We are a young company preparing street trials of assisted crossings. Children, older people and people with poor sight hesitate at zebra crossings because drivers can't see them behind parked cars. We need a small self-driving rover that waits at the kerb, watches the traffic over the car roofs, drives to the middle of the crossing, warns drivers and signals to pedestrians on all sides, then backs to the kerb.

The first rovers must be with trial towns this season, and we expect to change details between them. They work outdoors, in rain, spray and summer sun, among people who will lean on them. Anyone nearby must be able to stop the rover with one press. A dead rover must be easy to push off the road. Staff must be able to change its energy store at the kerb, with the rover on its wheels. Two people lift it into a van.

| Need | Target or limit |
|---|---|
| Volume | 5 a year |
| Travel speed | at least 1.0 m/s |
| Stop from full speed, level road | within 0.5 m |
| Dropped kerb | ramp of 1 in 12, up and down |
| Uneven road | all wheels down with 10 mm of height difference across the track |
| Ground clearance | at least 50 mm |
| Level push at the signal, from side, front or rear, on level ground | 50 N, no wheel lifting |
| Lower edge of the signal | at least 1.5 m up |
| Eye height of the sensors | at least 1.75 m |
| Signal strength, each side | 100 cd, as EN 12368 asks of road signals |
| Run time | 2.5 h at a mean draw of 170 W |
| On-board supply, to suit our chargers | 25.6 V nominal |
| Width, length, height | at most 720, 850, 2,400 mm |
| Mass | at most 50 kg |

---

**A tall signal on a narrow track**

The brief asks for a signal above 1.5 m on a vehicle under 720 mm wide, and for 50 N against it. That push governs almost everything. I put the middle of the signal at 1,750 mm, so the overturning moment is 50 × 1.75 = 88 N m. I budget 40 kg, but my piece-by-piece estimate comes nearer 45 kg. So I check tipping with 40 kg and the drives with 45.

Three wheels would follow any road. With a track of 544, a wheelbase of 546 and the centre of mass 247 ahead of the rear axle, however, the tipping line passes only 133 mm from the centre of mass. 392 N × 0.133 / 1.75 gives 30 N, so three wheels lose.

Four wheels on a rigid frame resist the push, but lift one wheel on a twisted road. I therefore let the front axle rock about a central pin. A free rocker brings the weakness of three wheels back: the rear axle alone holds 215 N × 0.272 = 58 N m, or 33 N at the signal. A preloaded spring between axle and frame cures that. It gives 300 N at 114 mm above the pin, or 34 N m, and the sum of 92 N m allows 53 N. At the end of its travel the spring asks for about 38 N m. The front wheels' load supplies 177 × 0.272 = 48 N m, so the axle still follows the road. Stops limit it to 1.2° each way, which is 11.4 mm across the track.

**Out to the crossing and back**

Two driven wheels with castors would be simpler. But this rover reverses at every crossing, and castors swing round at each reversal and kick the end of the rover, with a tall mast on it, sideways. I choose car-type steering in front and two driven wheels behind.

The ramp takes 441/12 = 37 N, and rolling about 13 N. At a wheel radius of 96 mm that is 2.4 N m for each driven wheel. A 100 W motor with a 25:1 planetary gearbox gives 0.32 × 25 × 0.85 = 6.8 N m at 120 rpm, which is 1.2 m/s. The driver limits the peak to 12 N m, under the jaw coupling's 12.5. The wheel shaft runs in two 6202 bearings of its own, so the gearbox carries no wheel load. With 121 N on the wheel, the outer bearing sees about 280 N, little for its size.

If both front tyres scrub without rolling, they need 199 N × 0.8 × 0.057 m = 9 N m at the kingpins. Through a 44 mm crank and 50 mm arms that is about 8 N m with the wheels straight and 9.6 at full right lock, against the servo's 10. The wheels are free to roll, which eases it. A 20 N m slip clutch protects the servo from kerbs. Two slotted guides, 130 mm either side of the pin, take the twist into the frame when one wheel meets a kerb.

Spring-applied brakes sit behind the motors. One pull knob opens both, so a dead rover can be pushed. A switch on each brake lever, in series with the stop buttons, keeps the drives off meanwhile.

**Carrying the mast**

The mast is a 40 × 3 aluminium tube. Above its upper support the push bends it with 50 × 1,161 = 58 N m, which gives 19 MPa and 6 mm of sway. A 30 × 3 tube would sway 16 mm. The 34 mm bore also takes the leads. The head's supply and the stop buttons' lead enter at the mast's foot, through the deck, and the others by a lined port. They leave by a port behind the stop buttons, by another in the signal box or at the mast's top.

Clamped to the 3 mm deck alone, the mast would pull at its screws with 74 N m across 50 mm, about 1,500 N. So four bent sheet braces rise from the frame to a 6 mm crown plate at 595 mm. The couple between crown and deck is then 240 N against 190 N. The braces make a pyramid, and white ASA sheets on them become the cover, which sheds rain and shelters the computer, router and position receiver.

The stop button on the rear wall is 202 mm up, so a person must go behind the rover and stoop. The mast therefore carries four more in a yellow hood, one to each side. At 900 mm they are in reach of adults and children, and at most 330 mm in from the rover's edge, with the wheels at full lock. All five are in series. Four screws hold the hood to the tube, an O-ring stops what runs down the mast, and a plate shuts it below. The port for its lead weakens the tube: a push from front or rear bends it there with 50 × 0.878 = 44 N m, which gives 31 MPa, and perhaps 90 at the hole's edge. The alloy yields at about 240.

**Body and electrics**

Two 5 mm side plates and ten 20 × 20 cross members form the frame, between a 3 mm floor and the deck. The stated draw is mostly signal and computing: 80 W of screens, 40 W of computer and some 32 W of smaller loads, or about 170 W with converter losses. 170 × 2.5 = 425 Wh. I take a lithium iron phosphate pack of 25.6 V and 20 Ah, 512 Wh, and lay its 5 kg on the floor.

A fan draws air through a louvred filter high on the bulkhead, and it leaves under the pyramid's ends. Sills close most of the eaves over the tyres, where spray would come up. The body is thus vented, not sealed.

The head holds four 160 mm LED screens behind grey acrylic panes, then cameras, lidar and satellite antenna. Each screen gives 5,000 × 0.7 × 0.16² = 90 cd in white, but only about 27 cd in red. Reaching 100 cd in red needs a screen some 310 mm square, nearly four times the area for wind to push on at the top of the mast. I keep the small head, but the shortfall can't stay: lamps with lenses must replace the screens, each giving 100/0.7 = 143 cd in every colour behind its pane. Their spread to the sides has to be tested.

**Five a year, with changes**

Nothing here deserves a mould or a press tool. Plates and brackets are laser cut, and bent where needed. Beam, cross members and angles are sawn from stock. Hubs and rims are turned. The black box is printed in ASA in four quarters, because the rear ones must come on from the side over the bearing housings. The stop buttons' hood is printed in ASA too, in one piece. Collar, camera housing and dome are sintered in PA12. At the ridges, the signal box's foot, the lidar's foot and the dome plate, steel sleeves carry the screws' preload past the plastic.

Assembly starts with floor, frame and bulkhead, then rear drives, front axle and electrics. Deck and mast go on together, then braces, shells, wheels, pyramid, stop buttons and head. The hood's plate goes onto the mast before the hood, and is screwed up once the buttons are wired. The sensor drum goes onto the mast open, so that its plugs can be reached. To change the battery, two screws free the left panel, which slides down and off. The plug is pulled and one stop unscrewed (two more screws), and the pack slides sideways and lifts out through the deck.

**Check against the brief**

- Speed: met, 1.2 m/s.
- Stop: to be tested. The brakes could give 3.5 m/s², but going forwards the unloaded rear tyres slip first. At a friction of 0.5 I expect 2.0 m/s² and 0.36 m, plus the relay's delay.
- Ramp: met, 2.4 N m needed against 6.8.
- Uneven road: not shown, 11.4 mm as drawn. The gap at each rocker stop is only 0.85 mm, and 0.25 mm of play at its screw leaves about 8 mm. Thinner stops must give more travel.
- Clearance: met, 56 mm under the forks.
- Push: not settled. I calculate 53 N from the side, 55 N from the front and 67 N from the rear, but the centre of mass and the spring's force are estimates, and must be measured. The margin is thin: pushed diagonally, a 40 kg rover lifts a rear wheel at about 47 N forwards, and a front wheel at about 39 N backwards. People lean from anywhere, but the brief sets its 50 N from side, front and rear only, and a lifted wheel isn't a fall: with the front axle on its stop, no push at the signal below 392 × 0.247 / 1.75 = 55 N tips the rover over. People can lean harder than that, so this hazard stays open: track and wheelbase must grow within the size limits, or ballast go in low down within the mass limit.
- Signal height: met, 1,670 mm.
- Eye height: met, cameras at 1,947 mm.
- Signal strength: missed, 90 cd in white and about 27 in red.
- Run time: met by calculation, 512/170 = 3.0 h, with the short drives still to be measured.
- Supply: met, 25.6 V.
- Size: met, about 650 wide and 770 long at full lock, and 2,150 high.
- Mass: met on the estimate of 45 kg, to be weighed.
- Lifting into a van: open. Each person takes 45/2 = 22.5 kg, but the frame needs handholds, and I must ask whether the van takes 2,150 mm upright.
- Rain and sun: to be tested.
- Stop with one press: met. Each side has a button on the mast, 900 mm up, besides the one on the rear wall.
- Pushing a dead rover: to be tested. The knob opens both brakes, but the gearmotors still turn with the wheels.
- Energy store changed at the kerb: met.
- Volume: met, with no moulds to wait for. Delivery this season depends on the open points and on suppliers' lead times, which I have yet to ask for.

One more weak spot is mine: close to the wheels the rover sees only with its wide-angle cameras. A child there could be run over, so short-range sensors low on all sides must stop the drives, and see further than the rover needs to stop.

**Open points**

The model that follows doesn't have these changes yet, and all hold up its release:
- signal lamps
- larger track and wheelbase, or ballast
- thinner rocker stops
- handholds
- short-range sensors

design.py (build123d, millimetres) builds the pieces and their assembly, and ends with product, the parts list, where each made piece names the folder of its shop programs. Its other words: bodies: what moves as one, the first standing still; joins: how the copies of a body hold; joints: a tree, each at 0 in the pose drawn; stops: copies that meet at the end of a range; loops: pins that close a linkage; couples: gears, screws, belts and cables; rolls: how it runs on the floor; springs: their two ends; cables: drawn only; order: each copy with the way it comes from, and how far; show: about six seconds of the product at work; along: threaded on before the wire is fixed; window: a spring in windows of both bodies; yearly: how many are made in a year; spec: the ratings, loads, sizes and flows of such a product; drives: what moves each axis; unit: two parts of one bought reducer or screw. Part 1 of 5:

FILE: design.py
"""Pedestrian crossing rover: a self-driving traffic light. x to its right, y forward, z up."""
import math
from functools import cache

from build123d import *


# ---- Wheels
TYRE_D, TYRE_W = 192, 46
AXLE_Z = TYRE_D / 2
TRACK, REAR_Y, FRONT_Y = 544, -256, 290
TREAD_GROOVES, TREAD_DEPTH, TREAD_SIPES = (-42, -21, 0, 21, 42), 1.2, 44  # grooves in degrees round the section
BEAD_D, BEAD_HALF = 96, 15  # split rim for a 200 x 50 tyre
BEAD_FREE_D, BEAD_FREE_HALF = 94, 15.8  # the beads are stretched onto the rim and squeezed between its halves
RIM_D, RIM_HALF, RIM_WEB, RIM_INSIDE = 110, 18, 4, 88
RIM_GROOVE_D, RIM_GROOVE_Z = 91, (7, 11)  # takes the cap's barbs
WHEEL_PCD, WHEEL_SCREWS = 62, 4
CAP_D, CAP_FACE_D, CAP_LIP, CAP_H, CAP_WALL = 105, 78, 7, 29, 2.5
CAP_FINGERS, FINGER_T, FINGER_ARC = 6, 2.8, 18
BARB, BARB_PRELOAD, BARB_BACK = 0.8, 0.3, 60  # depth of the catch, how far the fingers stay bent, and the slope that draws the cap home

# ---- Hubs and bearings, measured outward from the wheel's middle plane
BEARING_BORE, BEARING_D, BEARING_W, BEARING_RING = 15, 35, 11, 21.4  # 6202-2RS
SPACER_D, SPACER_L = 20, 12
BEARING_SPAN = 2 * BEARING_W + SPACER_L
CLIP_GROOVE_D, CLIP_GROOVE_W, CLIP_T = 37, 1.6, 1.5  # DIN 472, bore 35
SEAL_D, SEAL_W = 30, 7  # DIN 3760, 20 x 30 x 7
HUB_D, HUB_FLANGE_D, HUB_BACK, REAR_HUB_END = 44, 76, -13, 15
FRONT_HUB_ENDS = (-22, 20)
AXLE_THREAD, AXLE_RELIEF_D, AXLE_RELIEF_W, AXLE_END = 12, 9.4, 3, 34
HUB_KEY, HUB_KEY_AT = (5, 20, 3), 0  # DIN 6885: width, length, depth in the shaft

# ---- Rear drive
STUB_D, STUB_X, COLLAR_X = 12, 195.5, 209
STUB_KEY, STUB_KEY_X = (4, 12, 2.5), 202.5  # DIN 6885
HOUSING_X, HOUSING_FLANGE_D, HOUSING_FLANGE_T, HOUSING_NOSE_D, SPIGOT_D = (202, TRACK / 2 - 17), 88, 8, 46, 50
BLOCK_W, BLOCK_H, BLOCK_L, BLOCK_WALL, BLOCK_R = 76, 56, 44, 6, 4
BLOCK_BOLTS, BLOCK_THREAD = (40, 60), 14
GEARBOX_D, GEARBOX_L, GEARBOX_PILOT, GEARBOX_PCD, GEARBOX_SHAFT, DRIVE_RATIO = 52, 58, 32, 40, 22, 25  # the usual face of a 52 mm planetary gearbox, with four M5
MOTOR_L, BRAKE_L, ENCODER_L = 65, 23, 13
COUPLING_D, COUPLING_L, COUPLING_HUB_L, SPIDER_T, COUPLING_SCREW_Z = 30, 35, 11, 10, 5  # jaw coupling, size 14
COUPLING_X, KEY_NOTCH = 172, (8, 3)
RELEASE_R, RELEASE_STROKE = 80, 8  # the brakes' hand release: reach of each lever, and travel of the cable that draws both together
RELEASE_SWING = math.degrees(math.asin(RELEASE_STROKE / 2 / RELEASE_R))

# ---- Black box
BOX_W, BOX_L, BOX_R, BOX_Z0, BOX_Z1, BOX_WALL = 460, 690, 20, 64, 264, 5
SEAM, SEAM_BEVEL = 0.3, 0.8
ARCH_Y, ARCH_Z, ARCH_R = 156, 196, 45
BUTTON_X, BUTTON_Z, BUTTON_D, BUTTON_PROUD = 95, 202, 32, 16
PANEL_HOLE = 22.3  # IEC 60947-5-1
ISOLATOR_AT, CHARGE_AT, RELEASE_AT, RELEASE_D = (108, 205), (85, 155), (-155, 190), 12  # y and z on the left wall
SHELL_LIP, SHELL_RIB, BOSS_W, BOSS_H = 4, 7, 14, 12
BUTTON_RIB_W, BUTTON_RIB_PITCH, BUTTON_MEMBER_Z = 10, 50, 172  # two ribs lead a blow on the button into the frame
SHELL_TOP_BOSSES = [(218, 30), (218, 230), (30, 338)]
SHELL_LOW_BOSSES = {-1: [(218, 40), (218, 190), (30, 333)], 1: [(218, 25), (218, 105)]}  # rear, front

# ---- Front axle
BEAM_L, BEAM_W, BEAM_H, BEAM_Z, BEAM_THREAD = 340, 30, 60, 90, 24
BEAM_TOP = BEAM_Z + BEAM_H / 2
KINGPIN_X, PIN_D, ROCKER_PIN_L = 215, 12, 45  # the rocker pin is to ISO 7379
KINGPIN_HEAD, KINGPIN_GROOVE, LEAD_IN = (16, 2), (10.5, 5.5), 0.5  # diameter and height of each, and the chamfer at a bore's mouth
BUSH_D, BUSH_L, BUSH_FLANGE_D, BUSH_FLANGE_T, SLEEVE_D = 14, 12, 20, 1, 18  # ISO 3547 flanged bush
KNUCKLE_Z, KNUCKLE_X, KNUCKLE_W = (68, 119), (-14, 29), 30
FORK_BACK, FORK_EARS, FORK_PLAY, FORK_HOLE = 14, (11, 11), 0.5, 8.4
ARM_T, ARM_EYE, ARM_SCREWS = 5, (17, 47), [(21, 7), (21, -7)]  # the arms aim near the middle of the rear axle, so that the inner wheel turns more
LOCK, LOCK_LUG = 31, (24, 44, 14)  # a lug on each arm meets the fork at this angle: from, to and width
ROCK = 1.2  # leaves 10 between tyre and arch at full lock
CHEEK_T, CHEEK_W, CHEEK_PLAY, STOP_X, STOP_D = 6, 104, 0.25, 40, 16
STOP_Z = BEAM_Z + (BEAM_H / 2 + STOP_D / 2 + STOP_X * math.sin(math.radians(ROCK))) / math.cos(math.radians(ROCK))
CHEEK_GAP = BEAM_W + 2 * (BUSH_FLANGE_T + CHEEK_PLAY)
CHEEK_Y, CHEEK_FRONT = (FRONT_Y + s * (CHEEK_GAP / 2 + CHEEK_T) for s in (-1, 1))
TUBE, TUBE_WALL = (120, 30), 3  # rectangular tube, from which the rocker's lever and the axle's guides are sliced
# The rocker's spring lies in windows of lever and cheeks. Its 300 N hold the axle level up to 34 N m either way
SPRING_WIRE, SPRING_D, SPRING_COILS, SPRING_FREE, SPRING_L, SPRING_Z = 5, 50, 4, 64, 44, 204
LEVER_L, LEVER_SCREW_X, LEVER_WINDOW, CHEEK_WINDOW = 60, 20, (58, 3.5), (43, 2)  # height and corner of each window
# A bobbin near each end of the beam runs in a slotted guide, which leads a kerb's blow into the floor's front member
GUIDE_H, GUIDE_SLOT, GUIDE_PLAY, GUIDE_TOP_SCREW_Z = 46, 14, 0.6, 97
BOBBIN_D, BOBBIN_NECK, BOBBIN_FLANGE_T, BOBBIN_Z = 22, 12, 3, BEAM_Z - BEAM_H / 4
STEER = [-28.5, 30.5]  # the crank's travel, which turns the inner wheel 30 degrees either way
SERVO_X, CRANK_R, CRANK_T, CRANK_HUB_D = 105, 44, 6, 30
SERVO_POST_X, SERVO_POST_H, SERVO_D, SERVO_PILOT, SERVO_PCD = 35, 28, 50, 28, 42
OUTPUT_D, OUTPUT_PCD, OUTPUT_PILOT = 26, 18, 6  # the servo's output flange
ROD_D, ROD_END_REACH, BALL_W, WASHER_T, EYE_HOLE = 10, 22, 9, 1.6, 6.2  # rod ends M6, ISO 12240-4
LINK_Z = KNUCKLE_Z[1] + ARM_T + WASHER_T + BALL_W / 2
CRANK_Z = LINK_Z + BALL_W / 2 + WASHER_T
SERVO_PLATE_T = 5
SERVO_Z = BEAM_TOP + SERVO_POST_H + SERVO_PLATE_T
TIE_ROD_L, DRAG_LINK_L = 2 * (KINGPIN_X + ARM_EYE[0] - ROD_END_REACH), 49

# ---- Frame
PLATE, SIDE_T, FRAME_X, PROFILE = 3, 5, 205, 20
FLOOR_TOP, DECK_TOP = BOX_Z0 + PLATE, BOX_Z1 + PLATE
LOW_Z, HIGH_Z = FLOOR_TOP + PROFILE / 2, BOX_Z1 - PROFILE / 2
LOW_Y, HIGH_Y = (-314, -150, 50, 140), (-CHEEK_FRONT - PROFILE / 2, -170, 140, CHEEK_Y - PROFILE / 2, CHEEK_FRONT + PROFILE / 2)
BULKHEAD_Y = LOW_Y[-1] + PROFILE / 2
FRAME_END = HIGH_Y[-1] + PROFILE / 2
PLATE_SCREW_X = 130
SLOT_6 = dict(half=10, mouth=6.2, lip=1.8, wide=11, shoulder=6.6, floor=3.5, core=4.2)  # 20 x 20 profile, slot 6
SLOT_8 = dict(half=15, mouth=8.2, lip=2.2, wide=16.5, shoulder=10.3, floor=6, core=6.8)  # 30 x 60 profile, slot 8
END_THREAD = 18
SIDE_WINDOWS = [(-248, 188, 106, 84), (-100, 165, 140, 130), (62, 165, 130, 130)]  # y, z, length, height
DECK_HATCHES = [((76, 200), (-300, -184)), ((-200, -76), (-300, -184)), ((76, 200), (-142, 128))]  # x, y
BATTERY_HATCH = [(-204, -156), (-32, -156), (-32, 42), (-76, 42), (-76, 128), (-204, 128)]
THIN, THIN_R = 2, 2  # sheet and bend radius of straps and brackets
GROMMET_HOLE, GROMMET_BORE, GLAND_D = 22, 16, 12
CLEARANCE = {3: 3.4, 4: 4.5, 5: 5.5, 6: 6.6, 8: 9}
PITCH = {3: 0.5, 4: 0.7, 5: 0.8, 6: 1, 8: 1.25, 10: 1.5, 12: 1.75}
CLINCH_HOLE = {3: 4.2, 4: 5.4, 5: 6.4}
LOCK_WASHER = {3: (7, 0.6), 4: (9, 1), 5: (11, 1.2), 6: (14, 1.5)}  # DIN 6908, diameter and thickness: it keeps the preload of a screw in thin metal
LIMITER_D = {3: 4.4, 4: 5.5}  # a steel sleeve carries the preload of a screw that holds plastic to metal

# ---- Pyramid
FOOT, FOOT_Z = (253, 362), 268  # half width and half length of the outer faces
APEX, APEX_Z = (34, 42), 647
PANEL_T, PANEL_TOP, PANEL_INSET = 3, 651, (14, 17)
STRIP_T, STRIP_R, STRIP_EDGE = 5, 20, 3.5
STRIP_END_EDGE = [(267, 18), (322, 80), (660, 20)]  # height, and width from the ridge on the end face
STRIP_SIDE_EDGE = [(267, 33), (289, 91), (660, 26)]  # the same on the side face
RIDGE_SCREW_Z, RIDGE_SCREW_INSET = (333, 540), 24
RIDGE_SLEEVE_D, PANEL_SLEEVE_PLAY = 6.5, 1.5  # the sleeve seats on the brace round the nut's hole, and leaves the end panel room to grow in the sun
PANEL_PLAY, PANEL_SLIDE = 0.3, 112  # a side panel slides down between strips and braces, and then lifts off
BRACE_T, BEND_R, BRACE_WING = 3, 3, 36
ANGLE, SMALL_ANGLE, ANGLE_T = 20, 15, 2  # legs and wall of aluminium angles
END_ANGLE_UP, END_ANGLE_L, SIDE_ANGLE_UP, SIDE_ANGLE_L = 32, 300, 10, 380  # stiffeners along the panels' lower edges
TAPE_T = 1  # foam tape between panel and stiffener takes up their unlike growth
STIFFENER_DEPTH = PANEL_T + TAPE_T
SILL_L, SILL_X, SILL_GAP, SILL_SCREW = 640, 208, 0.5, (120, 13)  # a sill shuts the eaves over the tyres; its screws' y and depth under the face
BRACE_FOOT_X, BRACE_FOOT_SCREWS, BRACE_HEAD_X, BRACE_HEAD_SCREW = (167, 203), (176, 194), (14, 46), (30, 58)
CROWN_Z, CROWN, CROWN_T = 595, (100, 146), 6
COLLAR_FOOT, COLLAR_TOP, COLLAR_Z, COLLAR_NECK = (87, 104), (62, 68), (647, 668, 678), 47
COLLAR_SLOT, COLLAR_SLOT_Z, COLLAR_SCREW_Z, COLLAR_SCREW_REACH = (26, 2.5), 661, (671, 656), 21
MAST_SEAL_CORD, MAST_SEAL_GROOVE, MAST_SEAL_Z, MAST_SEAL_BOSS = 3, (44.7, 4), 648, (50, 8)  # O-rings 40 x 3 in collar, hood and neck: diameter and width

# ---- Mast and head
MAST_D, MAST_WALL, MAST_TOP = 40, 3, 1905
MAST_PORT_D, MAST_PORTS_Z, LINER_T, MAST_CHAMFER = 25, (320, 1720, 872), 1, 1
# A hood on the mast carries a stop button on each side
HOOD_W, HOOD_R, HOOD_WALL, HOOD_Z, HOOD_NECK = 120, 16, 4, (856, 922), (49, 16)  # the neck's width and height
HOOD_BUTTON_Z, HOOD_SCREW_Z, HOOD_SEAL_Z = 900, HOOD_Z[1] + 9, HOOD_Z[1] - HOOD_WALL + MAST_SEAL_GROOVE[1] / 2
STOP_LEAD = (-3.2, -4)  # its place in the mast
MAST_SLIP = MAST_D + 0.8  # printed bores that slide over the coated tube
GRIP_D, GRIP_T = 34.8, 8
LIDAR_LEAD, ANTENNA_LEAD, CAMERA_LEADS = (8.5, 2), (8.5, -6), [(-8.5, 6 - 4 * k) for k in range(4)]  # their places in the mast
CLAMP_D, CLAMP_T, CLAMP_LUG, CLAMP_SLIT, CLAMP_PCD, PINCH_X = 60, 15, (44, 26), 4, 50, 37
CLAMP_BORE = MAST_D + 0.3  # room for the tube's tolerance and its coat
KEY_TURN, KEY_SEAT, KEY_HOLE = 225, 28, 4.1  # a screw through the clamp enters the mast and fixes heading and height
HEAD_Z, HEAD_W, HEAD_H, HEAD_R, HEAD_FLOOR, HEAD_RAIL = 1650, 216, 200, 6, 6, 10
WINDOW_W, WINDOW_T, WINDOW_LAP, WINDOW_SET = 176, 2, 4, 2
LID_SEAL, LID_SEAL_FITTED = 2, 1.4  # square sponge strip over panes and posts
LID_HOLE = 5  # for M4, with room for the unlike shrinkage of lid and box
CORD, CORD_GROOVE = 2, (1.5, 2.7)  # O-rings of the sensor head: cord, and depth and width of its groove
NECK_SEAL_D, COVER_SEAL_D, LIDAR_SEAL_D, LENS_SEAL_R = 68, 155, 82, 76  # their bores, and the place of those on the lenses
SCREEN, SCREEN_T, SCREEN_FRONT, SCREEN_HOLES = 160, 14, 102, (100, 124)  # 64 x 64 LEDs at 2.5 pitch
BRACKET_W, BRACKET_H, BRACKET_FOOT, BRACKET_SCREW = 120, 166, 26, (50, 19)
HEAD_TOP = HEAD_Z + HEAD_H
NECK_D, NECK_H, NECK_PCD, NECK_SCREW_Z, NECK_SEAT = 78, 58, 56, 32, 33
DRUM_D, DRUM_Z, DRUM_WALL, COVER_H = 164, (72, 120), 3, 16
LENS_Z, LENS_D, CAMERA_TURN, CAMERA, CAMERA_R = 97, 15, 25, (20, 28), 58
COVER_PCD, COVER_LIP, DRAIN_R = 144, 6, 41
LIDAR_Z = HEAD_TOP + DRUM_Z[1] + COVER_H
LIDAR_D, LIDAR_BASE, LIDAR_WINDOW, LIDAR_H, LIDAR_PCD = 96, 24, 44, 76, 70
LIDAR_TOP_THREAD = 7
DOME_D, DOME_RIM_D, DOME_H, DOME_WALL, DOME_PCD = 116, 121, 88, 2.5, 104
DOME_Z = LIDAR_Z + LIDAR_H
COAX_R, COAX_TURN, FEED_R, FEED_D, FEED_BOSS = 52, 240, 58, 6.35, (16, 11)  # the antenna's lead passes outside the lidar, to an SMA feed-through

# ---- Electric units: place, size, and the pattern of their screws
BATTERY, BATTERY_Y = (166, 175, 125), (LOW_Y[1] + LOW_Y[2]) / 2
BATTERY_SOCKET, BATTERY_PLUG, PLUG_DEPTH = (-58, 56), (36, 16, 34), 12
BATTERY_WAY = [[-118, 0, 0], [0, 0, 215], [-260, 0, 0]]  # out from under its straps, up through the deck, and away to the left
STRAP_X, STRAP_W, STRAP_PLAY = (55, -15), 25, 0.5
PAD_L, PAD_T, PAD_FITTED = 150, 4, 3  # foam under each strap
DRIVER = dict(at=[(105, -192), (-105, -192)], size=(100, 56, 30), feet=(84, 40))
CONTACTOR = dict(at=[(-74, 95)], size=(64, 50, 58), feet=(52, 38))
FUSE_BLOCK = dict(at=[(160, 95)], size=(84, 64, 30), feet=(70, 50))
MAIN_FUSE = dict(at=[(-152, 112.5)], size=(76, 28, 24), feet=(62, 14))
CHARGE_FUSE = MAIN_FUSE | dict(at=[(-152, 80.5)])
CONTROL_FUSE = MAIN_FUSE | dict(at=[(78, 112.5)])
CONVERTER = dict(at=[(0, 95)], size=(74, 56, 32), feet=(62, 44))
FAN = dict(at=[(-70, 200)], size=(60, 60, 25), feet=(50, 50))  # x and z on the bulkhead, high up and between the tyres' tracks
COMPUTER = dict(at=[(0, -232)], size=(110, 110, 72), feet=(90, 90))
ROUTER = dict(at=[(0, 150)], size=(100, 94, 44), feet=(80, 70))
RECEIVER = dict(at=[(110, 200)], size=(60, 80, 26), feet=(46, 62))
HEAD_UNIT, HEAD_UNIT_FEET, HEAD_UNIT_Z = (70, 86, 26), (58, 70), 80
HEAD_FAN = dict(at=[(-41.5, -41.5)], size=(40, 40, 20), feet=(32, 32))
FLOOR_UNITS = (DRIVER, CONTACTOR, FUSE_BLOCK, MAIN_FUSE, CHARGE_FUSE, CONTROL_FUSE, CONVERTER)
DECK_UNITS = (COMPUTER, ROUTER, RECEIVER)
FOOT_THREAD, FILTER_T = 9, 2
BOARD, BOARD_T, BOARD_AT, BOARD_HOLES, STANDOFF_L = (96, 150), 1.6, (148, -45), (86, 140), 12
BOARD_SOCKETS = {"supply": (-26, 64), "converter": (26, 64), "head": (-39, 16), "contactor": (-41, 46), "fan": (-41, -56), "drive bus": (24, -68),
                 "right brake": (41, -56), "left brake": (41, -44), "stop button": (41, -14), "servo bus": (41, 12), "computer bus": (41, 25)}
GLANDS_AT = [(SERVO_X - 14, 200), (SERVO_X + 14, 200)]  # x, z on the bulkhead
DECK_GROMMETS_AT = [(0, 0), (54, 62)]

UP, DOWN, RIGHT, LEFT, AHEAD, BACK = (0, 0, 1), (0, 0, -1), (1, 0, 0), (-1, 0, 0), (0, 1, 0), (0, -1, 0)
ON_BASE = (Align.CENTER, Align.CENTER, Align.MIN)
SIDES = (1, -1)


# ======== Helpers
def at(point, z_dir=UP, x_dir=None):
    """A place whose z axis points along z_dir."""
    return Plane(origin=point, x_dir=x_dir, z_dir=z_dir).location


def lift(places, z):
    return [p * Pos(0, 0, z) for p in places]


def grid(size):
    return [(sx * size[0] / 2, sy * size[1] / 2) for sx in SIDES for sy in SIDES]


def polar(pcd, count, start=0):
    return [(pcd / 2 * math.cos(a), pcd / 2 * math.sin(a)) for a in (math.radians(start + 360 * k / count) for k in range(count))]


def outline(points, plane=Plane.XY):
    with BuildSketch(plane) as sketch:
        Polygon(*points, align=None)
    return sketch.sketch


def spin(points, mode=Mode.ADD):
    """Revolves a half section of (radius, z) about z."""
    revolve(outline(points, Plane.XZ), Axis.Z, mode=mode)


def rod(d, z0, z1, mode=Mode.ADD, places=((0, 0),)):
    with Locations(*[(x, y, z0) for x, y in places]):
        Cylinder(d / 2, z1 - z0, align=ON_BASE, mode=mode)


def bore(d, z0, z1, places=((0, 0),)):
    rod(d, z0, z1, Mode.SUBTRACT, places)


def drill(places, d, depth):
    """Holes that go in against the z axis of each place."""
    with Locations(*places):
        Cylinder(d / 2, depth, align=(Align.CENTER, Align.CENTER, Align.MAX), mode=Mode.SUBTRACT)


def tap(places, d, thread, depth):
    """Blind tapped holes: the thread, and the tap drill's hole beyond it."""
    drill(places, d, thread)
    drill(places, round(d - PITCH[d], 1), depth)


def lead_in(places, d, size=LEAD_IN):
    """Chamfers the mouths of holes that go in against the z axis of each place."""
    with Locations(*places):
        Cone(d / 2, d / 2 + size, size, align=(Align.CENTER, Align.CENTER, Align.MAX), mode=Mode.SUBTRACT)


def groove(inside, outside, z0, z1):
    spin([(inside / 2, z0), (outside / 2, z0), (outside / 2, z1), (inside / 2, z1)], Mode.SUBTRACT)


def block(x, y, z, mode=Mode.ADD):
    """A box between two values on each axis."""
    with Locations((sum(x) / 2, sum(y) / 2, sum(z) / 2)):
        Box(abs(x[1] - x[0]), abs(y[1] - y[0]), abs(z[1] - z[0]), mode=mode)


def holes(d, places):
    with Locations(*places):
        Circle(d / 2, mode=Mode.SUBTRACT)


def feet(unit):
    return [(x + dx, y + dy) for x, y in unit["at"] for dx, dy in grid(unit["feet"])]


def grille(places, d, width, count):
    """Slots that fill a circle about each place, with bars half as wide between them."""
    with BuildSketch() as slots:
        for k in range(count):
            y = 1.5 * width * (k - (count - 1) / 2)
            with Locations(*[(px, py + y) for px, py in places]):
                SlotOverall(round(2 * math.sqrt((d - width) ** 2 / 4 - y ** 2) + width), width)
    return slots.sketch


def sleeve_section(outside, inside, length, edge=0.3):
    """A bush with its four edges broken: the outer and the inner line of its half section."""
    r, b = outside / 2, inside / 2
    return [(r - edge, length), (r, length - edge), (r, edge), (r - edge, 0)], [(b + edge, length), (b, length - edge), (b, edge), (b + edge, 0)]


def turned(section):
    outer, inner = section
    spin(outer + inner[::-1])


# ======== Wheels
@cache
def make_tyre():
    half = TYRE_W / 2
    middle = TYRE_D / 2 - half
    with BuildPart() as tyre:
        with BuildSketch(Plane.XZ):
            with Locations((middle, 0)):
                Circle(half)
                with Locations(*[Rot(0, 0, a) * Pos(half, 0) for a in TREAD_GROOVES]):
                    Rectangle(2 * TREAD_DEPTH, 1.2, mode=Mode.SUBTRACT)
                with Locations(*[Rot(0, 0, s * 68) * Pos(half, 0) for s in SIDES]):
                    Circle(0.6, mode=Mode.SUBTRACT)  # ring on each side wall
            Rectangle(RIM_D + 1, TYRE_W, mode=Mode.SUBTRACT)
            with Locations((BEAD_FREE_D / 2, 0)):
                Rectangle(half / 2, 2 * BEAD_FREE_HALF, align=(Align.MIN, Align.CENTER))  # beads
        revolve(axis=Axis.Z)
        sipes = [Rot(0, 0, 360 * (k + (s > 0) / 2) / TREAD_SIPES) * Pos(middle, 0, 0) * Rot(0, s * 26, 0) * Pos(half, 0, 0) for k in range(TREAD_SIPES) for s in SIDES]
        with Locations(*sipes):
            Box(1.6 * TREAD_DEPTH, 1, 4.5, mode=Mode.SUBTRACT)
    return tyre.part


RIM_SECTION = ([(RIM_D / 2 - 0.5, RIM_HALF), (RIM_D / 2, RIM_HALF - 0.5), (RIM_D / 2, BEAD_HALF), (BEAD_D / 2, BEAD_HALF), (BEAD_D / 2, 1), (BEAD_D / 2 - 1, 0)],
               [(RIM_INSIDE / 2 + 1, RIM_HALF), (RIM_INSIDE / 2, RIM_HALF - 1), (RIM_INSIDE / 2, RIM_WEB), (HUB_D / 2, RIM_WEB), (HUB_D / 2, 0.5), (HUB_D / 2 + 0.5, 0)])
WHEEL_HOLES = polar(WHEEL_PCD, WHEEL_SCREWS, 45)


@cache
def make_rim_half():
    with BuildPart() as rim:
        turned(RIM_SECTION)
        bore(RIM_GROOVE_D, *RIM_GROOVE_Z)
        bore(CLEARANCE[6], 0, RIM_WEB, WHEEL_HOLES)
    return rim.part


@cache
def make_hub_cap():
    r, face, finger = CAP_D / 2, CAP_FACE_D / 2, RIM_INSIDE / 2 - 0.2
    tip = RIM_INSIDE / 2 + BARB_PRELOAD + BARB
    back = lambda radius: RIM_GROOVE_Z[1] - RIM_HALF + (tip - BARB - radius) / math.tan(math.radians(BARB_BACK))
    with BuildPart() as cap:
        spin([(0, CAP_H), (face, CAP_H), (r, CAP_LIP), (r, 0), (0, 0)])
        fillet(cap.edges().filter_by(GeomType.CIRCLE).filter_by_position(Axis.Z, 1, CAP_H), 2.5)
        spin([(0, CAP_H - CAP_WALL), (face - 1.5, CAP_H - CAP_WALL), (r - CAP_WALL, CAP_LIP - 1), (r - CAP_WALL, 0), (0, 0)], Mode.SUBTRACT)
        end = back(tip) - 3
        barb = [(finger - FINGER_T, CAP_H - 8), (finger, CAP_H - 11), (finger, back(finger)), (tip, back(tip)), (tip, back(tip) - 0.5), (finger - 0.3, end), (finger - FINGER_T, end)]
        for k in range(CAP_FINGERS):
            revolve(outline(barb, Plane.XZ).rotate(Axis.Z, 360 * k / CAP_FINGERS), Axis.Z, FINGER_ARC)
    return cap.part


def hub_outside(z0, z1):
    """The pilot for the rim and the flange that it is screwed to."""
    pilot, flange = HUB_D / 2 - 0.03, HUB_FLANGE_D / 2
    line = [(pilot - 1, z1), (pilot, z1 - 1), (pilot, -RIM_WEB), (flange - 0.5, -RIM_WEB), (flange, -RIM_WEB - 0.5), (flange, HUB_BACK + 0.5), (flange - 0.5, HUB_BACK)]
    return line if z0 == HUB_BACK else line + [(HUB_D / 2 + 1, HUB_BACK), (HUB_D / 2 + 1, z0 + 0.5), (HUB_D / 2 + 0.5, z0)]


REAR_HUB_SECTION = (hub_outside(HUB_BACK, REAR_HUB_END),
                    [(BEARING_BORE / 2 + 0.51, REAR_HUB_END), (BEARING_BORE / 2 + 0.01, REAR_HUB_END - 0.5), (BEARING_BORE / 2 + 0.01, HUB_BACK + 0.5), (BEARING_BORE / 2 + 0.51, HUB_BACK)])
HUB_KEYWAY_TO = BEARING_BORE / 2 + 2.3  # DIN 6885
FRONT_SEAT_D = BEARING_D - 0.02  # N7: the outer rings turn with the hub
FRONT_HUB_SECTION = (hub_outside(*FRONT_HUB_ENDS),
                     [(SEAL_D / 2, FRONT_HUB_ENDS[1]), (SEAL_D / 2, BEARING_SPAN / 2), (FRONT_SEAT_D / 2, BEARING_SPAN / 2), (FRONT_SEAT_D / 2, FRONT_HUB_ENDS[0] + 0.7), (FRONT_SEAT_D / 2 + 0.7, FRONT_HUB_ENDS[0])])
FRONT_CLIP_Z = (-BEARING_SPAN / 2 - CLIP_GROOVE_W, -BEARING_SPAN / 2)


@cache
def make_rear_hub():
    with BuildPart() as hub:
        turned(REAR_HUB_SECTION)
        block((0, HUB_KEYWAY_TO), (-HUB_KEY[0] / 2, HUB_KEY[0] / 2), (HUB_BACK, REAR_HUB_END), Mode.SUBTRACT)
        bore(6, HUB_BACK, -RIM_WEB, WHEEL_HOLES)
    return hub.part


@cache
def make_front_hub():
    with BuildPart() as hub:
        turned(FRONT_HUB_SECTION)
        bore(CLIP_GROOVE_D, *FRONT_CLIP_Z)
        bore(6, HUB_BACK, -RIM_WEB, WHEEL_HOLES)
    return hub.part


SPACER_SECTION = sleeve_section(SPACER_D, BEARING_BORE + 0.2, SPACER_L)


@cache
def make_bearing_spacer():
    with BuildPart() as spacer:
        turned(SPACER_SECTION)
    return spacer.part


# ======== Rear drive: z is the distance from the robot's centre line
WHEEL_X = TRACK / 2
OUTER_BEARING_X = WHEEL_X + HUB_BACK - SPACER_L - BEARING_W
INNER_BEARING_X = OUTER_BEARING_X - SPACER_L - BEARING_W
GEARBOX_X = FRAME_X - BLOCK_L


def axle_end(seat_d, seat_end, end):
    """The M12 thread, its relief and the start of the bearing seat."""
    r, seat = AXLE_THREAD / 2, seat_d / 2
    return [(r - 1.3, end), (r, end - 1.3), (r, seat_end + AXLE_RELIEF_W), (AXLE_RELIEF_D / 2, seat_end + AXLE_RELIEF_W), (AXLE_RELIEF_D / 2, seat_end), (seat - 0.7, seat_end), (seat, seat_end - 0.7)]


SHAFT_SEAT_D = BEARING_BORE + 0.01  # k5
SHAFT_LINE = axle_end(SHAFT_SEAT_D, WHEEL_X + REAR_HUB_END - 1, WHEEL_X + AXLE_END) + [
    (SHAFT_SEAT_D / 2, INNER_BEARING_X), (SPACER_D / 2, INNER_BEARING_X), (SPACER_D / 2, COLLAR_X), (STUB_D / 2 - 0.01, COLLAR_X), (STUB_D / 2 - 0.01, STUB_X + 0.7), (STUB_D / 2 - 0.71, STUB_X)]
SHAFT_KEYWAYS = [(HUB_KEY, BEARING_BORE, WHEEL_X + HUB_KEY_AT), (STUB_KEY, STUB_D, STUB_KEY_X)]


def key_seat(key, shaft_d, z):
    """The floor of a keyway on the +y side of a shaft."""
    return Plane((0, shaft_d / 2 - key[2], z), UP, AHEAD)


@cache
def make_wheel_shaft():
    with BuildPart() as shaft:
        spin([(0, SHAFT_LINE[0][1]), *SHAFT_LINE, (0, STUB_X)])
        for key, d, z in SHAFT_KEYWAYS:
            with BuildSketch(key_seat(key, d, z)):
                SlotOverall(key[1], key[0])
            extrude(amount=key[0], mode=Mode.SUBTRACT)
    return shaft.part


FLANGE_X = (FRAME_X + SIDE_T, FRAME_X + SIDE_T + HOUSING_FLANGE_T)
HOUSING_SECTION = ([(HOUSING_NOSE_D / 2 - 1, HOUSING_X[1]), (HOUSING_NOSE_D / 2, HOUSING_X[1] - 1), (HOUSING_NOSE_D / 2, FLANGE_X[1]), (HOUSING_FLANGE_D / 2, FLANGE_X[1]),
                    (HOUSING_FLANGE_D / 2, FLANGE_X[0]), (SPIGOT_D / 2 - 0.03, FLANGE_X[0]), (SPIGOT_D / 2 - 0.03, HOUSING_X[0] + 0.7), (SPIGOT_D / 2 - 0.73, HOUSING_X[0])],
                   [(SEAL_D / 2 + 0.5, HOUSING_X[1]), (SEAL_D / 2, HOUSING_X[1] - 0.5), (SEAL_D / 2, OUTER_BEARING_X + BEARING_W), (BEARING_D / 2, OUTER_BEARING_X + BEARING_W),
                    (BEARING_D / 2, HOUSING_X[0] + 0.7), (BEARING_D / 2 + 0.7, HOUSING_X[0])])
REAR_CLIP_X = (INNER_BEARING_X - CLIP_GROOVE_W, INNER_BEARING_X)


@cache
def make_bearing_housing():
    with BuildPart() as housing:
        turned(HOUSING_SECTION)
        bore(CLIP_GROOVE_D, *REAR_CLIP_X)
        block((-BLOCK_H / 2, BLOCK_H / 2), (-HOUSING_FLANGE_D, HOUSING_FLANGE_D), HOUSING_X, Mode.INTERSECT)
        bore(CLEARANCE[6], *FLANGE_X, grid(BLOCK_BOLTS))
        block((-KEY_NOTCH[0] / 2, KEY_NOTCH[0] / 2), (-SPIGOT_D, 0), (HOUSING_X[0], HOUSING_X[0] + KEY_NOTCH[1]), Mode.SUBTRACT)  # the key reaches the coupling's screw
    return housing.part


GEARBOX_HOLES = polar(GEARBOX_PCD, 4, 45)


@cache
def make_motor_block():
    with BuildPart() as mount:
        with BuildSketch():
            RectangleRounded(BLOCK_H, BLOCK_W, BLOCK_R)
            holes(GEARBOX_PILOT, [(0, 0)])
            holes(CLEARANCE[5], GEARBOX_HOLES)
        extrude(amount=BLOCK_L)
        bore(SPIGOT_D, BLOCK_WALL, BLOCK_L)  # room for the coupling, and pilot for the bearing housing
        tap([Pos(x, y, BLOCK_L) for x, y in grid(BLOCK_BOLTS)], 6, BLOCK_THREAD, BLOCK_THREAD + 4)
    return mount.part


# The gearmotor is one bought unit; its gears, bearings and windings are left out
MOTOR_Z = -GEARBOX_L - MOTOR_L
BRAKE_Z = MOTOR_Z - BRAKE_L
ROTOR_SHAFT = 8
MOTOR_SOCKET, BRAKE_SOCKET, ENCODER_SOCKET = 32, 28, 25  # their faces, from the axis
BRAKE_D, RELEASE_Z, RELEASE_T = 48, BRAKE_Z + 15, 3  # the release lever's pivot, and its strip
MONITOR_R, MONITOR_W, MONITOR_T, MONITOR_Z, PLUNGER_R = 44, 8, 5, MOTOR_Z - 3, 40  # the switch that the lever holds closed until it is pulled


@cache
def make_gearbox():
    with BuildPart() as case:
        rod(GEARBOX_D, -GEARBOX_L, 0)
        chamfer(case.edges().filter_by(GeomType.CIRCLE), 0.8)
        rod(GEARBOX_PILOT - 0.04, 0, 3)
        bore(GEARBOX_D - 10, 5 - GEARBOX_L, -14)
        bore(STUB_D + 0.06, -14, 3)
        bore(ROTOR_SHAFT + 1, -GEARBOX_L, -14)
        bore(5, -9, 0, GEARBOX_HOLES)
    return case.part


@cache
def make_gearbox_output():
    with BuildPart() as output:
        rod(GEARBOX_D - 12, -34, -14.1)  # planet carrier
        rod(STUB_D, -15, GEARBOX_SHAFT)
        with BuildSketch(key_seat(STUB_KEY, STUB_D, GEARBOX_SHAFT - 7)):
            SlotOverall(STUB_KEY[1], STUB_KEY[0] - 0.02)
        extrude(amount=STUB_KEY[0])
    return output.part


@cache
def make_drive_motor():
    with BuildPart() as stator:
        rod(GEARBOX_D, MOTOR_Z, -GEARBOX_L)
        chamfer(stator.edges().filter_by(GeomType.CIRCLE), 0.8)
        bore(27, MOTOR_Z + 9, -GEARBOX_L - 9)
        bore(ROTOR_SHAFT + 0.06, MOTOR_Z, -GEARBOX_L)
        block((-MOTOR_SOCKET, -20), (-10, 10), (MOTOR_Z + 4, MOTOR_Z + 28))  # sockets for phases and Hall sensors
    return stator.part


@cache
def make_drive_rotor():
    with BuildPart() as rotor:
        rod(ROTOR_SHAFT, BRAKE_Z - 8, -40)
        rod(12, -50, -34.2)  # sun pinion
        rod(26, MOTOR_Z + 9.1, -GEARBOX_L - 9.1)  # magnets
        rod(36, MOTOR_Z - 7, MOTOR_Z - 3)  # brake disc
        rod(26, BRAKE_Z - 6, BRAKE_Z - 5)  # code disc
    return rotor.part


@cache
def make_drive_brake():
    with BuildPart() as brake:
        rod(BRAKE_D, BRAKE_Z, MOTOR_Z)
        bore(38, MOTOR_Z - 7.3, MOTOR_Z - 2.7)
        bore(ROTOR_SHAFT + 2, BRAKE_Z, MOTOR_Z)
        block((-BRAKE_SOCKET, -20), (-5, 5), (BRAKE_Z + 1, BRAKE_Z + 9))  # socket
        block((-MONITOR_R, -20), (-MONITOR_W / 2, MONITOR_W / 2), (MONITOR_Z - MONITOR_T / 2, MONITOR_Z + MONITOR_T / 2))  # release switch
        rod(2, RELEASE_Z + RELEASE_T / 2, MONITOR_Z, places=[(-PLUNGER_R, 0)])  # its plunger
        drill([at((0, s * BRAKE_D / 2, RELEASE_Z), (0, s, 0)) for s in SIDES], 4.06, 3.5)
    return brake.part


@cache
def make_brake_lever():
    """The brake's hand release: a yoke on two pins, which lifts the armature against its springs."""
    inside = BRAKE_D / 2 + 0.5
    with BuildPart() as lever:
        with BuildSketch(Plane.XY.offset(RELEASE_Z - RELEASE_T / 2)):
            Circle(inside + 6)
            with Locations((4, 0)):
                Rectangle(BRAKE_D, 2 * BRAKE_D, align=(Align.MIN, Align.CENTER), mode=Mode.SUBTRACT)
            with Locations((-RELEASE_R / 2, 0)):
                SlotCenterToCenter(RELEASE_R, 10)
            holes(2 * inside, [(0, 0)])
            holes(2, [(-RELEASE_R, 0)])
        extrude(amount=RELEASE_T)
        with Locations(*[at((0, s * (inside + 5), RELEASE_Z), (0, -s, 0)) for s in SIDES]):
            Cylinder(2, 8.5, align=ON_BASE)
    return lever.part


@cache
def make_drive_encoder():
    with BuildPart() as encoder:
        rod(40, BRAKE_Z - ENCODER_L, BRAKE_Z)
        bore(30, BRAKE_Z - 10, BRAKE_Z)
        block((-ENCODER_SOCKET, -16), (-7, 7), (BRAKE_Z - 11, BRAKE_Z - 2))  # socket
    return encoder.part


COUPLING_SCREW = at((0, -STUB_D / 2 - 6, COUPLING_SCREW_Z), BACK)
SPIDER_Z, SPIDER_CORE_D, JAW_ARC = (COUPLING_L - SPIDER_T) / 2, 15, 50


def sectors(radii, heights, arc, middles):
    for middle in middles:
        section = outline([(radii[0], heights[0]), (radii[1], heights[0]), (radii[1], heights[1]), (radii[0], heights[1])], Plane.XZ)
        revolve(section.rotate(Axis.Z, middle - arc / 2), Axis.Z, arc)


@cache
def make_coupling_hub():
    with BuildPart() as hub:
        rod(COUPLING_D, 0, COUPLING_HUB_L)
        sectors((SPIDER_CORE_D / 2 + 1, COUPLING_D / 2), (COUPLING_HUB_L, SPIDER_Z + SPIDER_T), JAW_ARC, (45, 225))
        bore(STUB_D + 0.02, 0, COUPLING_HUB_L)
        block((-STUB_KEY[0] / 2, STUB_KEY[0] / 2), (0, STUB_D / 2 + 1.8), (0, COUPLING_HUB_L), Mode.SUBTRACT)
        drill([at((0, -COUPLING_D / 2, COUPLING_SCREW_Z), BACK)], 4, COUPLING_D / 2)
    return hub.part


@cache
def make_coupling_spider():
    heights = (SPIDER_Z, SPIDER_Z + SPIDER_T)
    with BuildPart() as spider:
        rod(SPIDER_CORE_D, *heights)
        sectors((SPIDER_CORE_D / 2 - 1, COUPLING_D / 2 - 0.3), heights, 91 - JAW_ARC, (0, 90, 180, 270))  # its legs are preloaded between the jaws
        bore(10, *heights)
    return spider.part


# ======== Frame
def t_slot(slot):
    """One slot of a profile, in the face that looks along +x."""
    half, mouth, wide, under = slot["half"], slot["mouth"] / 2, slot["wide"] / 2, slot["half"] - slot["lip"]
    side = [(half, mouth), (under, mouth), (under, wide), (slot["shoulder"], wide), (slot["floor"], wide - slot["shoulder"] + slot["floor"])]
    return side + [(x, -y) for x, y in side[::-1]]


def profile_section(slot, cores):
    """A slotted profile with a core at each y of cores."""
    half, reach = slot["half"], max(cores)
    with BuildSketch() as section:
        RectangleRounded(2 * half, 2 * (half + reach), half / 7)
        with Locations(*[Pos(0, y) * Rot(0, 0, a) for y in cores for a in (0, 180)], Pos(0, reach) * Rot(0, 0, 90), Pos(0, -reach) * Rot(0, 0, 270)):
            Polygon(*t_slot(slot), align=None, mode=Mode.SUBTRACT)
        holes(slot["core"], [(0, y) for y in cores])
        if reach:
            wall, web = half - slot["lip"], reach - slot["wide"] / 2 - slot["lip"]
            quarter = [(wall, web), (slot["shoulder"] - 1, web), (slot["floor"] - 1, reach - slot["floor"])]
            upper = quarter + [(-x, y) for x, y in quarter[::-1]]
            Polygon(*upper, *[(-x, -y) for x, y in upper], align=None, mode=Mode.SUBTRACT)
    return section.sketch


def profile_20(length):
    with BuildPart() as bar:
        extrude(profile_section(SLOT_6, [0]), length / 2, both=True)
        drill([at((0, 0, s * length / 2), (0, 0, s)) for s in SIDES], 5, END_THREAD)
    return bar.part


STRUT_L = CHEEK_Y - BULKHEAD_Y - PLATE


@cache
def make_cross_member():
    return profile_20(2 * FRAME_X)


@cache
def make_strut():
    return profile_20(STRUT_L)


MEMBERS = [(y, LOW_Z) for y in LOW_Y] + [(y, HIGH_Z) for y in HIGH_Y] + [(HIGH_Y[0], BUTTON_MEMBER_Z)]


@cache
def make_side_plate():
    """Drawn in y and z of the robot."""
    nose, knee = BULKHEAD_Y + PLATE, ARCH_Z + 6
    with BuildPart() as plate:
        with BuildSketch() as sketch:
            Polygon((-FRAME_END, FLOOR_TOP), (nose, FLOOR_TOP), (nose, knee - ARCH_R), (nose + ARCH_R, knee), (FRAME_END, knee + 16), (FRAME_END, BOX_Z1), (-FRAME_END, BOX_Z1), align=None)
            fillet(sketch.vertices(), 3)
            for y, z, length, height in SIDE_WINDOWS:
                with Locations((y, z)):
                    RectangleRounded(length, height, 20, mode=Mode.SUBTRACT)
            holes(CLEARANCE[5], MEMBERS)
            holes(SPIGOT_D + 0.5, [(REAR_Y, AXLE_Z)])
            holes(CLEARANCE[6], [(REAR_Y + y, AXLE_Z + z) for z, y in grid(BLOCK_BOLTS)])
        extrude(amount=SIDE_T)
    return plate.part


def shell_bosses(top):
    """Where the shell is screwed to the deck, or to the floor."""
    return [(sx * x, sy * y) for sy in (-1, 1) for sx in SIDES for x, y in (SHELL_TOP_BOSSES if top else SHELL_LOW_BOSSES[sy])]


FLOOR_BOLTS = [(s * PLATE_SCREW_X, y) for y in LOW_Y for s in SIDES]
DECK_BOLTS = [(s * PLATE_SCREW_X, y) for y in HIGH_Y for s in SIDES]
BOARD_POSTS = grid(BOARD_HOLES) + [(s * BOARD_HOLES[0] / 2, 0) for s in SIDES]
STANDOFFS = [(BOARD_AT[0] + x, BOARD_AT[1] + y) for x, y in BOARD_POSTS]
CLAMP_HOLES = polar(CLAMP_PCD, 4)[1:]
CLAMP_BOLTS = [(-y, x) for x, y in CLAMP_HOLES]  # the lugs point forward


@cache
def make_floor():
    half_w, back = BOX_W / 2 - BOX_WALL - 0.5, -BOX_L / 2 + BOX_WALL + 0.5
    with BuildPart() as floor:
        with BuildSketch() as sketch:
            Polygon((-half_w, back), (half_w, back), (half_w, BULKHEAD_Y + PLATE), (-half_w, BULKHEAD_Y + PLATE), align=None)
            fillet(sketch.vertices().group_by(Axis.Y)[0], BOX_R - BOX_WALL)
            holes(CLEARANCE[5], FLOOR_BOLTS)
            holes(CLEARANCE[4], shell_bosses(False) + [p for unit in FLOOR_UNITS for p in feet(unit)])
            holes(CLINCH_HOLE[3], STANDOFFS)
        extrude(amount=PLATE)
    return floor.part


@cache
def make_deck():
    with BuildPart() as deck:
        with BuildSketch():
            RectangleRounded(BOX_W, BOX_L, BOX_R)
            holes(CLEARANCE[5], DECK_BOLTS)
            holes(CLEARANCE[4], shell_bosses(True) + CLAMP_BOLTS + [p for unit in DECK_UNITS for p in feet(unit)])
            holes(GROMMET_HOLE, DECK_GROMMETS_AT)
            with Locations(*grid((sum(BRACE_FOOT_X), 2 * FRAME_END + BRACE_T))):
                SlotOverall(BRACE_FOOT_X[1] - BRACE_FOOT_X[0] + 8, BRACE_T + 2.5, mode=Mode.SUBTRACT)  # the braces' feet pass through
            for x, y in DECK_HATCHES:  # a hand reaches drivers, fuses and board, and the cooling air rises into the pyramid
                with Locations((sum(x) / 2, sum(y) / 2)):
                    RectangleRounded(x[1] - x[0], y[1] - y[0], 6, mode=Mode.SUBTRACT)
        extrude(amount=PLATE)
        with BuildSketch() as hatch:
            Polygon(*BATTERY_HATCH, align=None)
            fillet(hatch.vertices(), 6)
        extrude(amount=PLATE, mode=Mode.SUBTRACT)
    return deck.part


BULKHEAD_BOLTS = [(s * PLATE_SCREW_X, z) for z in (LOW_Z, HIGH_Z) for s in SIDES]
GUIDE_NUTS_AT = [(s * PLATE_SCREW_X, GUIDE_TOP_SCREW_Z) for s in SIDES]
STOPS = [(s * STOP_X, STOP_Z) for s in SIDES]
CHEEK_BOLTS = [(s * STOP_X, HIGH_Z) for s in SIDES]


@cache
def make_bulkhead():
    """Drawn in x and z of the robot."""
    with BuildPart() as wall:
        with BuildSketch():
            with Locations((0, (FLOOR_TOP + BOX_Z1) / 2)):
                RectangleRounded(2 * FRAME_X - 1, BOX_Z1 - FLOOR_TOP - 1, 3)
            holes(CLEARANCE[5], BULKHEAD_BOLTS + STOPS)
            holes(CLINCH_HOLE[5], GUIDE_NUTS_AT)
            holes(CLEARANCE[4], feet(FAN))
            add(grille(FAN["at"], 56, 6, 6), mode=Mode.SUBTRACT)  # air inlet
            holes(GLAND_D + 0.3, GLANDS_AT)
        extrude(amount=PLATE)
    return wall.part


STRAP_HALF = BATTERY[1] / 2 + STRAP_PLAY
STRAP_RISE = BATTERY[2] + PAD_FITTED - PROFILE
STRAP_HOLE = (LOW_Y[2] - LOW_Y[1]) / 2
STRAP_END = STRAP_HOLE + PROFILE / 2

@cache
def make_battery_strap():
    leg, middle = STRAP_HALF + THIN / 2, THIN / 2
    half = [(STRAP_END, middle), (leg, middle), (leg, STRAP_RISE + middle)]
    with BuildPart() as strap:
        with BuildSketch(Plane.XZ):
            with BuildLine() as line:
                FilletPolyline(*half, *[(-x, z) for x, z in half[::-1]], radius=THIN_R + middle)
            trace(line.line, THIN)
        extrude(amount=STRAP_W / 2, both=True)
        bore(CLEARANCE[5], 0, THIN, [(s * STRAP_HOLE, 0) for s in SIDES])
    return strap.part


@cache
def make_strap_pad():
    with BuildPart() as pad:
        block((-PAD_L / 2, PAD_L / 2), (-STRAP_W / 2, STRAP_W / 2), (STRAP_RISE - PAD_T, STRAP_RISE))
    return pad.part


BATTERY_STOP_X, BATTERY_STOP_HOLE = BATTERY[0] / 2 + STRAP_PLAY, 9


def angle_bar(leg, length):
    extrude(outline([(0, 0), (leg, 0), (leg, ANGLE_T), (ANGLE_T, ANGLE_T), (ANGLE_T, leg), (0, leg)]), length / 2, both=True)


BATTERY_STOP_HOLES = [at((BATTERY_STOP_HOLE, ANGLE_T, s * STRAP_HOLE), AHEAD) for s in SIDES]


@cache
def make_battery_stop():
    with BuildPart() as stop:
        angle_bar(SMALL_ANGLE, 2 * STRAP_END)
        drill(BATTERY_STOP_HOLES, CLEARANCE[5], ANGLE_T)
    return stop.part


# ======== Front axle
BEAM_CORES = [-BEAM_H / 4, BEAM_H / 4]
BEAM_PIVOT = at((BEAM_W / 2, 0, 0), RIGHT)


@cache
def make_beam():
    """Its length lies along z, its height along y."""
    with BuildPart() as beam:
        extrude(profile_section(SLOT_8, BEAM_CORES), BEAM_L / 2, both=True)
        drill([at((0, y, s * BEAM_L / 2), (0, 0, s)) for s in SIDES for y in BEAM_CORES], 8, BEAM_THREAD)
        drill([BEAM_PIVOT], SLEEVE_D, BEAM_W)
        lead_in([BEAM_PIVOT], SLEEVE_D)
    return beam.part


SLEEVE_SECTION = sleeve_section(SLEEVE_D + 0.04, BUSH_D, BEAM_W, 0.5)
STOP_SECTION = sleeve_section(STOP_D, CLEARANCE[5], CHEEK_GAP)
POST_SECTION = sleeve_section(STOP_D, CLEARANCE[6], SERVO_POST_H)


@cache
def make_pivot_sleeve():
    with BuildPart() as sleeve:
        turned(SLEEVE_SECTION)
    return sleeve.part


@cache
def make_rocker_stop():
    with BuildPart() as stop:
        turned(STOP_SECTION)
    return stop.part


@cache
def make_servo_post():
    with BuildPart() as post:
        turned(POST_SECTION)
    return post.part


@cache
def make_cheek():
    """Drawn in x and z of the robot."""
    half, foot = CHEEK_W / 2, BEAM_Z - 20
    with BuildPart() as cheek:
        with BuildSketch() as sketch:
            Polygon((-18, foot), (18, foot), (half, STOP_Z - 14), (half, BOX_Z1 - 1), (-half, BOX_Z1 - 1), (-half, STOP_Z - 14), align=None)
            fillet(sketch.vertices(), 6)
            with Locations((0, SPRING_Z)):
                RectangleRounded(SPRING_L, *CHEEK_WINDOW, mode=Mode.SUBTRACT)
            holes(PIN_D, [(0, BEAM_Z)])
            holes(CLEARANCE[5], STOPS + CHEEK_BOLTS)
        extrude(amount=CHEEK_T)
    return cheek.part


def tube_slice(x, y, length):
    with BuildSketch() as section:
        Rectangle(x, y)
        Rectangle(x - 2 * TUBE_WALL, y - 2 * TUBE_WALL, mode=Mode.SUBTRACT)
    extrude(section.sketch, length / 2, both=True)


LEVER_WINDOW_AT = SPRING_Z - BEAM_TOP - TUBE[0] / 2
LEVER_HOLES, LEVER_KEY_HOLE = [at((TUBE[0] / 2, 0, s * LEVER_SCREW_X), RIGHT) for s in SIDES], 11


def lever_window():
    """Drawn in x and z of the lever."""
    with BuildSketch() as window:
        with Locations((LEVER_WINDOW_AT, 0)):
            RectangleRounded(LEVER_WINDOW[0], SPRING_L, LEVER_WINDOW[1])
    return window.sketch


@cache
def make_rocker_lever():
    """It stands on the beam with x upward."""
    with BuildPart() as lever:
        tube_slice(*TUBE, LEVER_L)
        extrude(Plane.XZ * lever_window(), TUBE[1], both=True, mode=Mode.SUBTRACT)
        drill(LEVER_HOLES, CLEARANCE[6], TUBE[0])
        drill(LEVER_HOLES, LEVER_KEY_HOLE, TUBE_WALL)
    return lever.part


@cache
def make_rocker_spring():
    return ring(SPRING_D - 2 * SPRING_WIRE, SPRING_D, 0, SPRING_L)


GUIDE_Z = BOX_Z0 + GUIDE_H / 2
GUIDE_FRONT = BULKHEAD_Y + PLATE + TUBE[0]
GUIDE_HOLES = [at((0, -TUBE[0] / 2, z - GUIDE_Z), BACK) for z in (LOW_Z, GUIDE_TOP_SCREW_Z)]


@cache
def make_axle_guide():
    """Its slot is open downward, and lets the driver through to both screws."""
    with BuildPart() as guide:
        tube_slice(TUBE[1], TUBE[0], GUIDE_H)
        drill(GUIDE_HOLES, CLEARANCE[5], TUBE_WALL)
        with BuildSketch(Plane((0, TUBE[0] / 2, -GUIDE_H / 2), UP, BACK)):
            SlotCenterToCenter(2 * (GUIDE_TOP_SCREW_Z - BOX_Z0), GUIDE_SLOT)
        extrude(amount=TUBE_WALL, mode=Mode.SUBTRACT)
    return guide.part


BOBBIN_GROOVE = [FRONT_Y - BEAM_W / 2 - GUIDE_FRONT + z for z in (-GUIDE_PLAY, TUBE_WALL + GUIDE_PLAY)]
BOBBIN_L = BOBBIN_GROOVE[1] + BOBBIN_FLANGE_T
BOBBIN_SECTION = sleeve_section(BOBBIN_D, CLEARANCE[6], BOBBIN_L)


@cache
def make_guide_bobbin():
    with BuildPart() as bobbin:
        turned(BOBBIN_SECTION)
        groove(BOBBIN_NECK, BOBBIN_D, *BOBBIN_GROOVE)
    return bobbin.part


FORK_X = (BEAM_L / 2 - KINGPIN_X, BEAM_W / 2)
FORK_GAP = (KNUCKLE_Z[0] - BUSH_FLANGE_T, KNUCKLE_Z[1] + ARM_T + BUSH_FLANGE_T + FORK_PLAY)
FORK_Z = (FORK_GAP[0] - FORK_EARS[0], FORK_GAP[1] + FORK_EARS[1])
FORK_BOLTS = [at((FORK_X[0] + FORK_BACK, 0, BEAM_Z + z), RIGHT) for z in BEAM_CORES]
KINGPIN_LOCK = at((0, BEAM_W / 2, FORK_Z[0] + FORK_EARS[0] / 2), AHEAD)


@cache
def make_fork():
    """The kingpin is its z axis."""
    with BuildPart() as fork:
        block((FORK_X[0], 0), (-BEAM_W / 2, BEAM_W / 2), FORK_Z)
        rod(BEAM_W, *FORK_Z)
        block((FORK_X[0] + FORK_BACK, FORK_X[1]), (-BEAM_W, BEAM_W), FORK_GAP, Mode.SUBTRACT)
        bore(PIN_D, *FORK_Z)
        lead_in([Pos(0, 0, FORK_Z[1])], PIN_D)
        drill([KINGPIN_LOCK], 5, BEAM_W / 2)
        drill(FORK_BOLTS, FORK_HOLE, FORK_BACK)
    return fork.part


KINGPIN_R, KINGPIN_TOP = PIN_D / 2 - 0.01, FORK_Z[1] + KINGPIN_HEAD[1]  # g6
KINGPIN_LINE = [(KINGPIN_R - 1, FORK_Z[0]), (KINGPIN_R, FORK_Z[0] + 1), (KINGPIN_R, FORK_Z[1]), (KINGPIN_HEAD[0] / 2, FORK_Z[1]), (KINGPIN_HEAD[0] / 2, KINGPIN_TOP)]
KINGPIN_GROOVE_Z = [KINGPIN_LOCK.position.Z + s * KINGPIN_GROOVE[1] / 2 for s in (-1, 1)]


@cache
def make_kingpin():
    """It bears in both ears of the fork, hangs on its head, and is locked by a set screw in its groove."""
    with BuildPart() as pin:
        spin([(0, FORK_Z[0]), *KINGPIN_LINE, (0, KINGPIN_TOP)])
        groove(KINGPIN_GROOVE[0], PIN_D, *KINGPIN_GROOVE_Z)
    return pin.part


SCRUB = WHEEL_X - KINGPIN_X
STUB_SEAT_D = BEARING_BORE - 0.01  # g6
KNUCKLE_LINE = axle_end(STUB_SEAT_D, SCRUB + BEARING_SPAN / 2 - 0.5, SCRUB + AXLE_END) + [
    (STUB_SEAT_D / 2, SCRUB - BEARING_SPAN / 2), (SPACER_D / 2, SCRUB - BEARING_SPAN / 2), (SPACER_D / 2, KNUCKLE_X[1] + 3), (SPACER_D / 2 + 3, KNUCKLE_X[1])]
KNUCKLE_FLATS = (AXLE_Z - KNUCKLE_Z[1], AXLE_Z - KNUCKLE_Z[0])
ARM_THREAD = 11


@cache
def make_knuckle():
    """The stub axle lies along z, the kingpin along x, with the top toward -x."""
    with BuildPart() as knuckle:
        block(KNUCKLE_FLATS, (-KNUCKLE_W / 2, KNUCKLE_W / 2), KNUCKLE_X)
        spin([(0, KNUCKLE_LINE[0][1]), *KNUCKLE_LINE, (0, KNUCKLE_X[1])])
        drill([at((KNUCKLE_FLATS[0], 0, 0), LEFT)], BUSH_D, KNUCKLE_Z[1] - KNUCKLE_Z[0])
        lead_in([at((x, 0, 0), way) for x, way in zip(KNUCKLE_FLATS, (LEFT, RIGHT))], BUSH_D)
        tap([at((KNUCKLE_FLATS[0], y, x), LEFT) for x, y in ARM_SCREWS], 5, ARM_THREAD, ARM_THREAD + 4)
    return knuckle.part


def steering_arm(tail):
    """The lever for the tie rod, the lug that ends the lock and, with a tail, the lever for the drag link."""
    (x, y), eye, hub, lobe = ARM_EYE, 8, 13, KNUCKLE_X[1] - 1
    front = [(lobe, -hub), (lobe, hub), (x + eye, y + eye), (x - eye, y + eye), (-hub, hub / 2)]
    near, far, width = LOCK_LUG
    lug = [tuple(Vector(-u, -BEAM_W / 2 - v).rotate(Axis.Z, LOCK))[:2] for u, v in ((near, 0), (far, 0), (far, width))]
    rear = (lug[:2] + [(-x - eye, -y - eye), (-x + eye + 4, -y - eye)] if tail else lug) + [(hub, -hub - 10)]
    with BuildPart() as arm:
        with BuildSketch() as sketch:
            Polygon(*front, *rear, align=None)
            fillet(sketch.vertices(), 6)
            holes(BUSH_D + 0.3, [(0, 0)])
            holes(CLEARANCE[5], ARM_SCREWS)
            holes(EYE_HOLE, [(x, y), (-x, -y)][:1 + tail])
        extrude(amount=ARM_T)
    return arm.part


@cache
def make_right_arm():
    return steering_arm(True)


@cache
def make_left_arm():
    return steering_arm(False)


SERVO_HOLES, OUTPUT_HOLES = polar(SERVO_PCD, 4, 45), polar(OUTPUT_PCD, 4, 45)


@cache
def make_servo_plate():
    with BuildPart() as plate:
        with BuildSketch():
            RectangleRounded(2 * SERVO_POST_X + 20, SERVO_D + 2, 10)
            holes(SERVO_PILOT + 0.3, [(0, 0)])
            holes(CLEARANCE[4], SERVO_HOLES)
            holes(CLEARANCE[6], [(s * SERVO_POST_X, 0) for s in SIDES])
        extrude(amount=SERVO_PLATE_T)
    return plate.part


@cache
def make_crank():
    with BuildPart() as crank:
        with BuildSketch():
            Circle(CRANK_HUB_D / 2)
            with Locations((CRANK_R / 2, 0)):
                SlotCenterToCenter(CRANK_R, 18)
            holes(EYE_HOLE, [(CRANK_R, 0)])
            holes(OUTPUT_PILOT, [(0, 0)])
            holes(CLEARANCE[4], OUTPUT_HOLES)
        extrude(amount=CRANK_T)
    return crank.part


SERVO_L, OUTPUT_Z, OUTPUT_THREAD = 90, CRANK_Z + CRANK_T - SERVO_Z, 8
